We need a pair of support rails for our 21-inch racks (Open Rack v3), one for each side of the bay, so that servers can slide in from the cold aisle. Technicians change levels while the ones above and below are running. The rails must go in and come out by hand, with no tools or loose parts, and let go with one finger at 15 N or less. They mustn't come off when somebody drags a server out. We'll use 50,000 pairs a year, some twenty to a rack, so they have to be cheap. Keep a pair under 1.6 kg. It's a dry indoor hall.

The gear is 537 mm wide, 44.7 mm high and up to 70 kg, on levels 48 mm apart. People leave it half drawn out on the front ends of the rails, and that mustn't leave them visibly bent. It should find its way in from 4 mm off to either side. Its side latches each need an opening 18 mm long and 14 mm high, centred 20.35 mm above its underside. Its rear face is 787.5 mm behind the latch's catching edge. Stop it there with no more than 3 mm of slack, or the power connector gets overdriven. A small tongue at each rear corner needs a slot 4.5 mm wide and 16 mm high, 4 mm in from the gear's side and level with the latch.

The rack is fixed. Its uprights are 2 mm sheet, 543 mm apart face to face, with 10 mm free behind the faces. Every level has a slot 12.5 mm long and 15 mm high in the front and rear uprights, 569 mm apart, with lower edges 22.5 mm above the level's floor. The front slot's rear end is 129 mm behind the point where the gear latches, and the front upright starts 50 mm behind that point. The rear upright also has a window 48 mm long and 30 mm high, ending 6 mm ahead of its slot and centred 6 mm lower, with no more than 35 mm of plain sheet ahead of it.

# The design

**What the gear and the technician ask**

70 kg is 687 N, or 343 N a side. I size each rail for 400 N, to cover an uneven split. The worst place for it is the front end, with the gear half drawn. Dragging the gear out pulls the rail forward: at a friction of 0.3 that is 120 N, so the lock is sized for 125 N a side.

Space is tighter than strength. The uprights leave 543 mm and the gear takes 537 mm. With 2 mm sheet against each upright, 539 mm remains, or 1 mm beside the gear on each side. Nothing of the lock may stand into that gap.

**Two angles, not a tray**

A tray would tie both sides together, but 537 x 787 mm of steel only 1 mm thick already weighs 3.3 kg. Two L-sections do the work where the gear's edges are. Each has a web 44.7 mm high, which leaves 3.3 mm to the next level, and a ledge reaching 18 mm from the web's outer face. With the gear centred, 15 mm of ledge lies under it, and 7 mm at the rear, where the ledge narrows.

The sheet is 2 mm structural steel S355, in the cold-forming grade S355MC. At 2.5 mm the pair would weigh about 1.8 kg. At 1.5 mm the ledge's bending stress would rise 1.8 times, and the front lip has no such reserve.

**Hooks that slide rearward**

Screws need tools. Hooks that drop into place need height, and with both neighbouring levels occupied there is only 3.3 mm of it. So the hooks point rearward and engage by sliding the rail 9 mm.

Each hook is a tongue cut from the web, 12 mm long and 14 mm high, for the 12.5 x 15 mm slot. It narrows to 10 mm at the tip to find the slot. The throat is 2.3 mm for the 2 mm upright, and the tip flares to lead the sheet in. The hook's bends have an inside radius of 1 mm, where the rest of the rail has 2 mm. With 2 mm, no flat would remain across the upright's thickness to meet the slot's end squarely.

With 400 N on the lip, 130 mm ahead of the front hook, the moment is 52 N·m. At the hook's opening the section modulus is about 480 mm³, so plain bending gives some 110 MPa. The opening is kept low enough to leave a 6.2 mm strip above it.

The load also stands about 10 mm inboard of the upright, which twists the rail with 4 N·m. The tongue pulls on the back of the upright and the web's foot presses on its face, some 25 mm lower, with about 160 N each. At the hook's root that is 160 N x 7.6 mm / 9.3 mm³, or about 130 MPa.

**A lock that one finger can open**

The rail must not slide forward again by itself. The cheapest lock would be a tongue of the rail's own sheet. It has to move 2.4 mm to clear the upright. At 70 mm long and 14 mm high, a 2 mm tongue needs about 40 N for that, far over the 15 N allowed.

So the lock is a separate leaf of 0.8 mm stainless spring steel 301. Two noses on it stand 2.4 mm outside the web, through the rear upright's window, with 0.5 mm of play ahead of them. The leaf is fixed ahead of the noses, so the drag pulls on it and can't buckle it.

To release it, a fingertip goes into the 16 mm of opening behind the leaf's tab and draws it into the bay. Two ears, carried outside the web on a hump, land on the web after 6.2 mm, so the leaf can't be pulled too far. By then the noses are about 0.9 mm clear. The arm is preset 3 degrees outward, and two lugs on the rail seat its tab. Counting that preset, 3EIδ/L³ with 9.6 mm at 65 mm gives about 12 N, and about 600 MPa at the 12 mm high root. The strip yields at about 965 MPa.

**Keeping the lock out of the gear's way**

A leaf riveted to the flat inner face would stand in by 0.8 mm of strip and 0.5 mm of clinch, more than the 1 mm beside the gear. The web is therefore embossed 2 mm outward under the leaf's tail. The clinch ends 0.7 mm below the web's inner face, and the arm lies within the web's thickness.

This also guards the lock. With the gear home, the tab can move 2.4 mm at most before it touches the gear's side. The noses are nearer the root and move less, so they stay engaged.

**Mouth, latch window and rear stop**

The front of the web flares outward at 45 degrees, which gives 5 mm of lead-in on each side. The latch window's front edge lies 1 mm into the bend of the flare, where the inner face has moved aside by only about 0.1 mm, so the latch still bears on nearly straight web. The web's rear end is bent inward as a stop, 789 mm behind that edge, with the slot for the gear's tongue.

**Making 100,000 rails and 100,000 leaves**

At this volume the rails are stamped from coil and formed in dies, one set for each hand. That asks for a single thickness and reliefs about one thickness wide round the hooks. The ledge's bend stops 1 mm short of the bends of flare and stop. Zinc plating after forming covers the cut edges too, which is enough against rust in a dry indoor hall.

The leaf is made in a progressive die from hard strip, then tumbled. It lies at 45 degrees to the strip, so that no bend follows the grain, and its bends have an inside radius of 3.2 mm, four thicknesses. The model shows the leaf seated, with its arm straight, so the die must add the preset of 3 degrees. It is symmetric, so one leaf serves both hands.

The only bought part is a semi-tubular rivet, DIN 7338 B 3x5, one for each leaf.

**Putting it together**

1. Lay the plated rail in its fixture.
2. Bring the leaf in from the bay side, 4.6 mm behind its place, so that its ears pass through the taller reliefs ahead of the lugs.
3. Slide it forward and let it settle on the pad.
4. Put the rivet in from outside and spread its hollow end on the leaf.
5. Flex the leaf, try the rail in a gauge that copies the uprights, and pack a left and a right rail together.

**Check against the brief**

*Fit.* The rack's slots and window: met. The tongues go in with 0.5 mm to spare in length and 1 mm in height, and the ears reach 7 mm into the 10 mm behind the faces. Levels at 48 mm: missed by gear with square corners, to be tested for the rest. Gear standing on the 2 mm ledge has 1.3 mm above it. Centred gear with square corners rides 0.3 mm higher on the inside radius of the ledge's bend, and 2 mm higher on a side that touches the web, so it would strike the rail above. That radius must be made smaller, to a size worked out with the rail above loaded. The rail above bends about 0.3 mm under load and its twist adds to that, so this gap is also to be measured on loaded rails. Lead-in of 4 mm: not met for gear with square lower corners. The flare gives 5 mm, but it leads such a corner against the web, where it catches on the front end of the ledge's bend, which stands 2 mm above the ledge there. That end must be struck into a sloping lead-in, worked out to keep within the 1.3 mm above the gear and tried with such gear. Slack at the rear stop: met, 1.5 mm nominal and 0.8 to 2.2 mm with both faces held to ±0.35 mm. Openings for the latch and the rear tongue: met, at the sizes and places asked, with 1 mm corners.

*Handling.* No tools or loose parts, neighbours in service: met. The rail slides 9 mm forward and lifts out into its own empty bay. The tab is reached from the rear of the rack, some 130 mm in. Release under 15 N: met by the sum, at about 12 N. Mass under 1.6 kg: met, 1.42 kg a pair.

*Strength.* 70 kg with the gear home: met by the sum; even 400 N at mid-span gives only some 60 MPa in the full web. At the leaf's reliefs, if the strip below took all the shear, it would be 200 N x 31 mm / 44 mm³, or about 140 MPa. Half-drawn gear: to be tested. I expect the corners at the lip and under the front hook to yield locally. The set that 400 N leaves there must be worked out before release, and the lip stiffened if it would show.

*Staying locked.* To be tested. 125 N puts about 220 MPa into the leaf's neck, which is safe. But the pull acts some 1.4 mm outside the arm and tends to draw the noses in; friction and the preset must hold them. The draw is 1.5 x 125 N x 1.4 mm / 48 mm, or about 5.5 N. A preset of 1.5 degrees would give only about 4 N, and if the noses slip, the rail can come off with a server on it. So the arm has 3 degrees, for about 8 N. With the throat's play taken up, the tips pass the upright's back by only 0.1 mm. Should the pull bear there, it draws the noses in with some 10 N and puts about 400 MPa into the neck, so a pull test must show that friction holds the rest. The preset also bows the arm outward, but the noses still come clear on release: they follow about 0.6 of the 9.6 mm at the ears, the preset takes back 2.5 mm, and the 3.3 mm left is more than the 2.4 mm they stand out. The noses also have only 0.8 mm beside them in the rail's opening, so the leaf must sit straight. Two nibs at its waist see to that, with 0.2 mm of play.

*Cost.* Not costed. Two sets of rail dies are the large outlay, spread over 50,000 pairs a year. The price of a pair, with steel, plating and assembly, is to be worked out before they are ordered.

The model below still has a blunt end and a 2 mm inside radius on the ledge's bend. Both hold up its release, because gear could stick at the mouth or under the next rail.

design.py (build123d, millimetres) builds the pieces and their assembly, and ends with product, the parts list, where each made piece names the folder of its shop programs. Its other words: bodies: what moves as one, the first standing still; joins: how the copies of a body hold; flexible: thin and springy; stops: copies that meet at the end of a range; order: each copy with the way it comes from, and how far; show: about six seconds of the product at work; stands: false if it is held, hung or bolted down; mounted: what a wall, door or bench holds; set: formed after fitting; part_of: the larger machine; limbs: a latch, tab or flap that bends as part of its piece; carries: the load of its use; yearly: how many are made in a year; spec: the ratings, loads, sizes and flows of such a product; tools: tool points with their payload; tolerances: datums, sizes and fits that matter, by piece.

FILE: design.py
"""Pair of 21-inch IT support rails for an open rack (v3): hooked in without tools, each locked by a leaf spring."""
from math import atan, cos, degrees, radians, sin, tan

from build123d import *


# A rail: x outward from the web's outer face, y rearward from the flare's bend, z up from the underside.
T, R = 2, 2  # sheet, and the inside radius of its bends
BEND = R + T
CORNER, GAP, GAP_END = 1, 2, 0.9  # small corners; width and end radius of the reliefs
HEIGHT = 44.7  # one open rack unit of 48, less its gap
MID = HEIGHT / 2
APART = 240
FLARE, FLARE_ANGLE, FLARE_CORNER = 5.5, 45, 4  # funnels the gear in
WINDOW_Y, WINDOW_L, WINDOW_H = -1, 18, 14
GEAR_DEPTH, GEAR_PLAY = 787.5, 1.5  # open rack gear, from its latch to the rear stop
STOP_Y = WINDOW_Y + GEAR_DEPTH + GEAR_PLAY
STOP_W, REAR_CORNER = 12, 4
SLOT_X, SLOT_W, SLOT_H = -7, 4.5, 16  # in the rear stop
LEDGE_W, LEDGE_REAR_W, LEDGE_STEP, LEDGE_CORNER = 18, 10, 713, 5  # carries open rack gear, 537 wide
FOLD_FROM, FOLD_TO = T / 2, STOP_Y - R - T / 2  # the ledge's bend ends clear of flare and stop
LEDGE_FRONT = FOLD_FROM - BEND  # a short lip, since half-drawn gear stands on it

# The rack's uprights have level slots of 12.5 x 15 for the hooks. The rear one begins behind the pad, and has
# one window of 48 x 30 for noses, ears, lugs and fingertip, from 0.5 ahead of the noses
UPRIGHT, THROAT_PLAY = 2, 0.3  # the rack's sheet in a hook's throat
HOOKS = [125, 694]  # roots of the front and the rear hook
HOOK_SILL, HOOK_H = 22.5, 14  # both bear on their lower edge at one height, low enough to leave a strong strip above
HOOK_L, HOOK_OPENING, HOOK_TAPER, HOOK_CORNER = 12, 17.5, 2, 1.5
HOOK_R = 1  # the square shoulder is restruck to half a thickness, which S355MC bears
HOOK_LEAN, THROAT_L, HOOK_LEAD, HOOK_TIP = 15, 1, 25, 3.5  # the tongue leans in to its throat, and its tip leads the upright in
HOOK_Z, HOOK_SEAT = HOOK_SILL + HOOK_H / 2, HOOK_R + T

LATCH_Z = 24
PAD_Y, PAD_L, PAD_H, PAD_OUT, PAD_DRAFT, PAD_CORNER = 569, 22, 17, 2, 45, 3  # sinks leaf and rivet out of the gear's way
BAY_Y, BAY_END, BAY_H = 588, 677.5, 18.5  # the leaf's opening; its round end is long enough for a fingertip behind the tab
NIB_Y, NIB_L, NIB_H = 605, 4, 3.5  # two nibs keep the leaf from turning on its rivet
LUG_Y, LUG_END, LUG_ROOT, LUGS_APART, LUG_ANGLE = 655, 662, 13.5, 14, 35  # two lugs seat the finger tab
GATE_Y = 651  # the leaf's ears go in through the reliefs ahead of the lugs
RIVET_Y, RIVET_D, RIVET_HOLE, HEAD_D, HEAD_H = 580, 3, 3.1, 5.5, 0.8  # DIN 7338 B
CLINCH_H, RIVET_BORE, BORE_DEPTH = 0.5, 1.7, 1.8  # its hollow end is spread flat on the leaf, 0.7 under the web's inner face

LEAF_T, LEAF_R, LEAF_CORNER, LEAF_PLAY = 0.8, 3.2, 0.4, 0.2  # strip, bend radius, small corners, play at the nibs
LEAF_H, TAIL_Y, TAIL_H = 14, 574, 12
NOSE_Y, NOSE_END, NOSE_ROOT, NOSE_TIP, NOSE_ANGLE = 631, 636, 4.5, 0.9, 60  # two noses reach through the upright's window
NECK_L, NECK_R = 8, 1.2  # the arm narrows gently to the noses' bends
HUMP_Y, HUMP_H, HUMP_ANGLE, CREST = 639, 11.5, 75, 4  # the hump carries the ears outside the web, and can be pushed from there
EAR_L, EAR_H, EAR_GAP = 3, 23, 6.2  # two ears on the hump land on the web's outer face once the noses are clear
TAB_L, TAB_ANGLE, GRIP_L, GRIP_H = 11, 40, 3.1, 17  # the finger tab slopes back to the web's inner face
PRELOAD = 3  # degrees that the free arm is bent outward at the pad, to hold the noses out against a server's drag; the leaf is drawn seated, without it
FLEX_Y = RIVET_Y + HEAD_D / 2 + LEAF_PLAY
SEAT_X = APART / 2 - T + PAD_OUT


def slope(step, angle, t, r):
    """The flat between two opposite bends that together step so far aside."""
    return (step - (2 * r + t) * (1 - cos(radians(angle)))) / sin(radians(angle))


# Bent strips, leg by leg: a flat, and the bend that follows it.
TONGUE = slope(HOOK_R - THROAT_PLAY, HOOK_LEAN, T, HOOK_R)
HOOK = [(T, -90), (UPRIGHT - HOOK_R, 90 + HOOK_LEAN), (TONGUE, -HOOK_LEAN), (THROAT_L, -HOOK_LEAD), (HOOK_TIP, 0)]
THROAT_Y = (HOOK_SEAT + HOOK_R) * (1 + sin(radians(HOOK_LEAN))) + TONGUE * cos(radians(HOOK_LEAN)) + THROAT_L / 2
RISER = slope(EAR_GAP + LEAF_T, HUMP_ANGLE, LEAF_T, LEAF_R)
NOSE = [(NOSE_ROOT, -NOSE_ANGLE), (NOSE_TIP, 0)]
HUMP = [(HUMP_Y - NOSE_END - NECK_R, -HUMP_ANGLE), (RISER, HUMP_ANGLE), (CREST, TAB_ANGLE), (TAB_L, 0)]
CREST_Y = HUMP_Y + (2 * LEAF_R + LEAF_T) * sin(radians(HUMP_ANGLE)) + RISER * cos(radians(HUMP_ANGLE))
RELEASE = round(degrees(atan(EAR_GAP / (CREST_Y + (CREST + EAR_L) / 2 - FLEX_Y))), 1)  # degrees of flex until the ears land


def notch(edge, floor, length):
    """Corners of a nib, or of the leaf's waist round it."""
    front, rear, run = NIB_Y - length / 2, NIB_Y + length / 2, edge - floor
    return [(front - run, edge, CORNER), (front, floor, CORNER), (rear, floor, CORNER), (rear + run, edge, CORNER)]


def both_sides(half):
    """Corners (along, across, radius) of a symmetric outline, from those of its upper half."""
    return [(u, -v, r) for u, v, r in half] + half[::-1]


def hook_opening(tongue):
    """The opening round a hook's tongue, from its root."""
    edge = HOOK_H / 2 + GAP
    return both_sides([*tongue, (-T / 2, HOOK_H / 2, GAP_END), (-T / 2, edge, GAP_END), (HOOK_SEAT + BEND, edge, R), (HOOK_OPENING, edge - HOOK_TAPER, R)])


def bay(lug):
    """The leaf's opening, with lugs that end so far from its middle line."""
    edge, relief = BAY_H / 2, LUG_ROOT + T / 2
    return both_sides([(BAY_Y, edge, CORNER), *notch(edge, edge - NIB_H, NIB_L), (GATE_Y, edge, CORNER),
                       (GATE_Y, relief, R), (LUG_Y, relief, GAP_END), (LUG_Y, lug, 0),
                       (LUG_END, lug, 0), (LUG_END, relief, GAP_END), (LUG_END + GAP, relief, R), (BAY_END, relief / 2, edge)])


def arm(nose):
    """Corners of the leaf's upper edge as far as the hump, with a nose that ends so far from its middle line."""
    edge, neck, shoulder = LEAF_H / 2, NOSE_ROOT - LEAF_T / 2, BAY_Y + CORNER
    return [(TAIL_Y, TAIL_H / 2, CORNER), (shoulder, TAIL_H / 2, CORNER), (shoulder + edge - TAIL_H / 2, edge, CORNER),
            *notch(edge, BAY_H / 2 - NIB_H - LEAF_PLAY, NIB_L + 2 * LEAF_PLAY),
            (NOSE_Y - NECK_L, edge, NECK_R), (NOSE_Y - 2 * NECK_R, neck, LEAF_R), (NOSE_Y, neck, NECK_R), (NOSE_Y, nose, LEAF_CORNER),
            (NOSE_END, nose, LEAF_CORNER), (NOSE_END, neck, NECK_R), (HUMP_Y - LEAF_CORNER, neck, NECK_R), (HUMP_Y - LEAF_CORNER, HUMP_H / 2, LEAF_CORNER)]


def ear(crest):
    """Corners of the upper ear, in the middle of a crest that starts here."""
    front, rear = crest + (CREST - EAR_L) / 2, crest + (CREST + EAR_L) / 2
    return [(front, HUMP_H / 2, LEAF_CORNER), (front, EAR_H / 2, CORNER), (rear, EAR_H / 2, CORNER), (rear, HUMP_H / 2, LEAF_CORNER)]


def grip(end):
    """Upper corners of the finger tab's wide end."""
    return [(end - GRIP_L, HUMP_H / 2, LEAF_CORNER), (end - GRIP_L, GRIP_H / 2, CORNER), (end, GRIP_H / 2, R)]


def outline(corners):
    """A flat shape from its corners (u, v, radius)."""
    with BuildSketch() as sketch:
        Polygon(*[corner[:2] for corner in corners], align=None)
        for u, v, radius in corners:
            if radius:
                fillet(sketch.vertices().sort_by_distance((u, v, 0))[0], radius)
    return sketch.sketch


def section(point, heading, legs, t=T, r=R):
    """Bent sheet in section; its middle line starts at the point."""
    with BuildSketch() as sketch:
        with BuildLine():
            for flat, turn in legs:
                line = PolarLine(point, flat, heading)
                if turn:
                    point, heading = JernArc(line @ 1, line % 1, r + t / 2, turn) @ 1, heading + turn
        trace(line_width=t)
    return sketch.sketch


def hook():
    """Its shoulder meets the end of the upright's slot squarely; its tongue tapers to find that slot."""
    with BuildPart() as tongue:
        extrude(section((-T / 2, -T), 90, HOOK, r=HOOK_R), HOOK_H / 2, both=True)
        with BuildSketch(Plane.YZ):
            add(outline(both_sides([(-T, HOOK_H / 2, 0), (HOOK_SEAT + HOOK_R, HOOK_H / 2, 0), (HOOK_L, HOOK_H / 2 - HOOK_TAPER, HOOK_CORNER)])))
        extrude(amount=HOOK_H, both=True, mode=Mode.INTERSECT)
    return tongue.part


def pad(grow):
    """The emboss: its hollow side, or with grow = T its raised side."""
    wider = grow * tan(radians(90 - PAD_DRAFT) / 2)
    with BuildPart() as emboss:
        with BuildSketch(Plane.YZ.offset(grow - T)), Locations((PAD_Y + PAD_L / 2, LATCH_Z)):
            RectangleRounded(PAD_L + 2 * wider, PAD_H + 2 * wider, PAD_CORNER + wider)
        extrude(amount=PAD_OUT, taper=PAD_DRAFT)
    return emboss.part


def make_right_rail():
    with BuildPart() as rail:
        # Web, with the rear stop and the flared mouth.
        with BuildSketch(Plane.XY.offset(BEND)):
            add(section((-STOP_W, STOP_Y + T / 2), 0, [(STOP_W - BEND, -90), (STOP_Y - R, FLARE_ANGLE), (FLARE, 0)]))
        extrude(amount=HEIGHT - BEND)
        front = rail.part.bounding_box().min.Y
        with BuildSketch(Plane.YZ):
            add(outline([(front, BEND, FLARE_CORNER), (STOP_Y + BEND, BEND, 0), (STOP_Y + BEND, HEIGHT, 0), (front, HEIGHT, FLARE_CORNER)]))
        extrude(amount=LEDGE_W, both=True, mode=Mode.INTERSECT)
        fillet(rail.edges().filter_by(Axis.Y).group_by(Axis.X)[0], REAR_CORNER)
        with BuildSketch(Plane.XZ.offset(-STOP_Y)), Locations((SLOT_X, MID)):
            RectangleRounded(SLOT_W, SLOT_H, CORNER)
        extrude(amount=-T, mode=Mode.SUBTRACT)
        # Ledge and its bend.
        with BuildSketch(Plane.XZ.offset(-FOLD_FROM)), Locations((-BEND, BEND)):
            Circle(BEND)
            Circle(R, mode=Mode.SUBTRACT)
            Rectangle(BEND, BEND, align=(Align.MIN, Align.MAX), mode=Mode.INTERSECT)
        extrude(amount=FOLD_FROM - FOLD_TO)
        with BuildSketch():
            add(outline([(-BEND, LEDGE_FRONT, R), (-BEND, FOLD_TO, 0), (-LEDGE_REAR_W, FOLD_TO, REAR_CORNER),
                         (-LEDGE_REAR_W, LEDGE_STEP + LEDGE_W - LEDGE_REAR_W, R), (-LEDGE_W, LEDGE_STEP, R), (-LEDGE_W, LEDGE_FRONT, LEDGE_CORNER)]))
        extrude(amount=T)
        # Pad for the leaf's tail.
        add(pad(T))
        add(pad(0), mode=Mode.SUBTRACT)
        # Latch window, rivet hole, and the openings for leaf and hooks.
        with BuildSketch(Plane.YZ):
            with Locations((WINDOW_Y + WINDOW_L / 2, MID)):
                RectangleRounded(WINDOW_L, WINDOW_H, CORNER)
            with Locations((RIVET_Y, LATCH_Z)):
                Circle(RIVET_HOLE / 2)
            with Locations((0, LATCH_Z)):
                add(outline(bay(LUG_ROOT)))
            with Locations([(y, HOOK_Z) for y in HOOKS]):
                add(outline(hook_opening([(0, HOOK_H / 2, 0)])))
        extrude(amount=FLARE, both=True, mode=Mode.SUBTRACT)
        # Hooks.
        with Locations([(0, y, HOOK_Z) for y in HOOKS]):
            add(hook())
        # Lugs.
        with BuildSketch(Plane.XZ.offset(-LUG_Y).shift_origin((0, LUG_Y, LATCH_Z))):
            add(section((-T / 2, LUG_ROOT + T), -90, [(T, LUG_ANGLE), (LUG_ROOT - BEND, 0)]))
            mirror(about=Plane.XZ)
            Rectangle(HEIGHT, LUGS_APART, mode=Mode.SUBTRACT)
        extrude(amount=LUG_Y - LUG_END)
    return rail.part


def make_left_rail():
    return make_right_rail().mirror(Plane.YZ)


def make_latch_leaf():
    """One leaf serves both hands. Its origin is the rivet hole, on the face that lies on the pad."""
    with BuildPart() as leaf:
        # Arm and noses, whose square front edges lock the rail.
        with BuildSketch(Plane.XZ.offset(NECK_R - NOSE_Y)):
            Rectangle(LEAF_T, LEAF_H, align=(Align.MAX, Align.CENTER))
        extrude(amount=NOSE_Y - TAIL_Y)
        with BuildSketch(Plane.XZ.offset(NECK_R - NOSE_Y)):
            add(section((-LEAF_T / 2, 0), 90, NOSE, LEAF_T, LEAF_R))
            mirror(about=Plane.XZ)
        extrude(amount=NOSE_Y - NOSE_END - 2 * NECK_R)
        # Hump, then the outline and the rivet hole.
        extrude(section((-LEAF_T / 2, NOSE_END + NECK_R), 90, HUMP, LEAF_T, LEAF_R), HUMP_H / 2, both=True)
        with BuildSketch(Plane.YZ):
            add(outline(both_sides([*arm(BAY_H / 2), (BAY_END, HUMP_H / 2, 0)])))
            with Locations((RIVET_Y, 0)):
                Circle(RIVET_HOLE / 2, mode=Mode.SUBTRACT)
        extrude(amount=LEAF_H, both=True, mode=Mode.INTERSECT)
        # Ears.
        with BuildSketch(Plane.YZ.offset(EAR_GAP)):
            add(outline(both_sides([(CREST_Y, HUMP_H / 2, 0), *ear(CREST_Y), (CREST_Y + CREST, HUMP_H / 2, 0)])))
        extrude(amount=LEAF_T)
        # The finger tab's wide end.
        end = leaf.faces().sort_by(Axis.Y)[-1]
        with BuildSketch(Plane(end.center(), end.normal_at(), end.normal_at().cross(Vector(0, 0, 1)))):
            add(outline(both_sides([(-TAB_L / 2, HUMP_H / 2, 0), *grip(0)])))
        extrude(amount=LEAF_T / 2, both=True)
    return leaf.part.translate((0, -RIVET_Y, 0), transform=True)


def make_rivet():
    """Semi-tubular rivet, as set: its head lies outside on the pad, its low clinch inside on the leaf."""
    with BuildPart() as rivet:
        Cylinder(RIVET_D / 2, T + LEAF_T)
        for side, height in ((-1, HEAD_H), (1, CLINCH_H)):
            with Locations((0, 0, side * (T + LEAF_T + height) / 2)):
                Cylinder(HEAD_D / 2, height)
        ends = rivet.edges().group_by(Axis.Z)
        fillet(ends[0] + ends[-1], HEAD_H / 2)
        with Locations(rivet.faces().sort_by(Axis.Z)[-1]):
            Hole(RIVET_BORE / 2, BORE_DEPTH)
    return rivet.part


if __name__ == "__main__":
    leaf, rivet = make_latch_leaf(), make_rivet()
    rivet_x = SEAT_X + (T - LEAF_T) / 2
    assembly = Compound(children=[
        Location((-APART / 2, 0, 0)) * make_left_rail(),  # Left rail-1
        Location((APART / 2, 0, 0)) * make_right_rail(),  # Right rail-1
        Location((-SEAT_X, RIVET_Y, LATCH_Z), (0, 180, 0)) * leaf,  # Latch leaf-1
        Location((SEAT_X, RIVET_Y, LATCH_Z)) * leaf,  # Latch leaf-2
        Location((-rivet_x, RIVET_Y, LATCH_Z), (0, 90, 0)) * rivet,  # Rivet-1
        Location((rivet_x, RIVET_Y, LATCH_Z), (0, -90, 0)) * rivet,  # Rivet-2
    ])


def rail_tolerances(out):
    """The datums locate in the rack: the web's outer face, and the rear hook's lower edge and shoulder."""
    throats, sills, seats = ([[out * x, y + along, z] for y in HOOKS] for x, along, z in (
        (UPRIGHT + THROAT_PLAY, THROAT_Y, HOOK_Z), (UPRIGHT / 2, T, HOOK_SILL), ((UPRIGHT + HOOK_R) / 2, HOOK_SEAT, HOOK_Z)))
    floor, ledge = [out * (PAD_OUT - T), TAIL_Y + T, LATCH_Z], [-out * LEDGE_W / 2, STOP_Y / 2, T]
    window, stop = [-out * T / 2, WINDOW_Y, MID], [out * SLOT_X, STOP_Y, MID + SLOT_H]
    # At the limits the rivet stays under the web's inner face, and window and stop still take the gear between them.
    # Throats are gauged by a blade from the web right beside them, not from the whole datum
    places = [(throats[0], 0.15), (throats[1], 0.15), (floor, 0.6), (sills[0], 0.6), (seats[0], 0.3), (ledge, 0.6), (stop, 0.7), (window, 0.7)]
    return {"datums": [[0, STOP_Y / 2, MID], sills[1], seats[1]],
            "features": [*[{"at": at, "place": band} for at, band in places],
                         {"at": [out * (PAD_OUT - T / 2), RIVET_Y, LATCH_Z], "d": RIVET_HOLE, "size": "H12", "position": 0.4}]}


SIDES = [("left latch", "Left rail-1", "Latch leaf-1", "Rivet-1", -1), ("right latch", "Right rail-1", "Latch leaf-2", "Rivet-2", 1)]
product = {
    "name": "Pair of 21-inch IT support rails for an open rack (v3)",
    "yearly": 50000,
    "pieces": {  # the rails are of the cold-forming grade S355MC
        "Left rail": {"folder": "left_rail", "material": "structural steel S355", "finish": "zinc steel"},
        "Right rail": {"folder": "right_rail", "material": "structural steel S355", "finish": "zinc steel"},
        "Latch leaf": {"folder": "latch_leaf", "material": "stainless spring steel 301", "finish": "stainless steel", "flexible": True},
        "Rivet": {"bought": "semi-tubular rivet DIN 7338 B 3x5", "material": "cold-heading steel C10C", "finish": "zinc steel", "grams": 0.4, "set": True},
    },
    "bodies": {"rails": ["Left rail-1", "Right rail-1"]},  # two separate rails that only the rack ties together
    "joins": [[rivet, held, "stake"] for _, rail, leaf, rivet, _ in SIDES for held in (rail, leaf)],
    # The leaf curves along its whole arm rather than turning at its root
    "limbs": [{"name": latch, "of": leaf, "box": [[-BEND, FLEX_Y - RIVET_Y, -EAR_H], [EAR_GAP + T, BAY_END - RIVET_Y, EAR_H]],
               "at": [out * (SEAT_X - LEAF_T / 2), FLEX_Y, LATCH_Z], "axis": [0, 0, out], "range": [0, RELEASE]} for latch, _, leaf, _, out in SIDES],
    "stops": [{"joint": latch, "at": angle, "between": [latch, rail]} for latch, rail, *_ in SIDES for angle in (0, RELEASE)],
    "order": [step for _, rail, leaf, rivet, out in SIDES for step in (
        {"put": [rail], "from": [0, 0, 1], "travel": 50},
        {"put": [leaf], "path": [[-out * (EAR_GAP - T / 2), 0, 0], [0, (GATE_Y + LUG_Y - CREST) / 2 - CREST_Y, 0], [-out * 30, 0, 0]]},
        {"put": [rivet], "from": [out, 0, 0], "travel": 30})],
    "show": [{"move": {latch: angle}, "seconds": seconds} for latch, *_ in SIDES for angle, seconds in ((RELEASE, 2), (0, 1))],
    "carries": [{"on": ["Left rail-1", "Right rail-1"], "newtons": 800}],
    "stands": False,
    "mounted": ["Left rail-1", "Right rail-1"],  # the rack holds each only at its two hooks and its latch
    "part_of": "open rack (v3)",
    "tolerances": {"Left rail": rail_tolerances(-1), "Right rail": rail_tolerances(1),
                   "Latch leaf": {"datums": [[0, -HEAD_D / 2, 0], [-LEAF_T / 2, 0, TAIL_H / 2], [-LEAF_T / 2, TAIL_Y - RIVET_Y, 0]],
                                  "features": [{"at": [-LEAF_T / 2, 0, 0], "d": RIVET_HOLE, "size": "H12", "position": 0.2},
                                               {"at": [LEAF_T, NOSE_Y - RIVET_Y, LEAF_H / 2], "place": 0.2},
                                               {"at": [EAR_GAP, CREST_Y + CREST / 2 - RIVET_Y, BAY_H / 2], "place": 0.3}]}},
    "spec": {"mates": [["Left rail-1", "open rack 1OU"]],
             "loads": [load for latch, rail, leaf, _, out in SIDES for load in (  # gear at home, half drawn and pushed aside; its drag on the noses; a finger
                 {"on": rail, "newtons": 400, "way": [0, 0, -1], "at": [out * (APART - LEDGE_W) / 2, STOP_Y / 2, T]},
                 {"on": rail, "newtons": 400, "way": [0, 0, -1], "at": [out * (APART - LEDGE_W) / 2, LEDGE_FRONT, T]},
                 {"on": rail, "newtons": 250, "way": [out, 0, 0], "at": [out * (APART / 2 - T), FOLD_FROM, MID / 2]},
                 {"on": leaf, "newtons": 125, "way": [0, 1, 0], "at": [out * (SEAT_X + LEAF_T), NOSE_Y, LATCH_Z + LEAF_H / 2]},
                 {"joint": latch, "newtons": 30})],
             # A rail is pulled 9 forward off its hooks and then lifted into the bay
             "swap": {"pull": [0, -1, 0], "grip": "Left rail-1", "release": "left latch", "tools": False}, "grams": 1420},
}
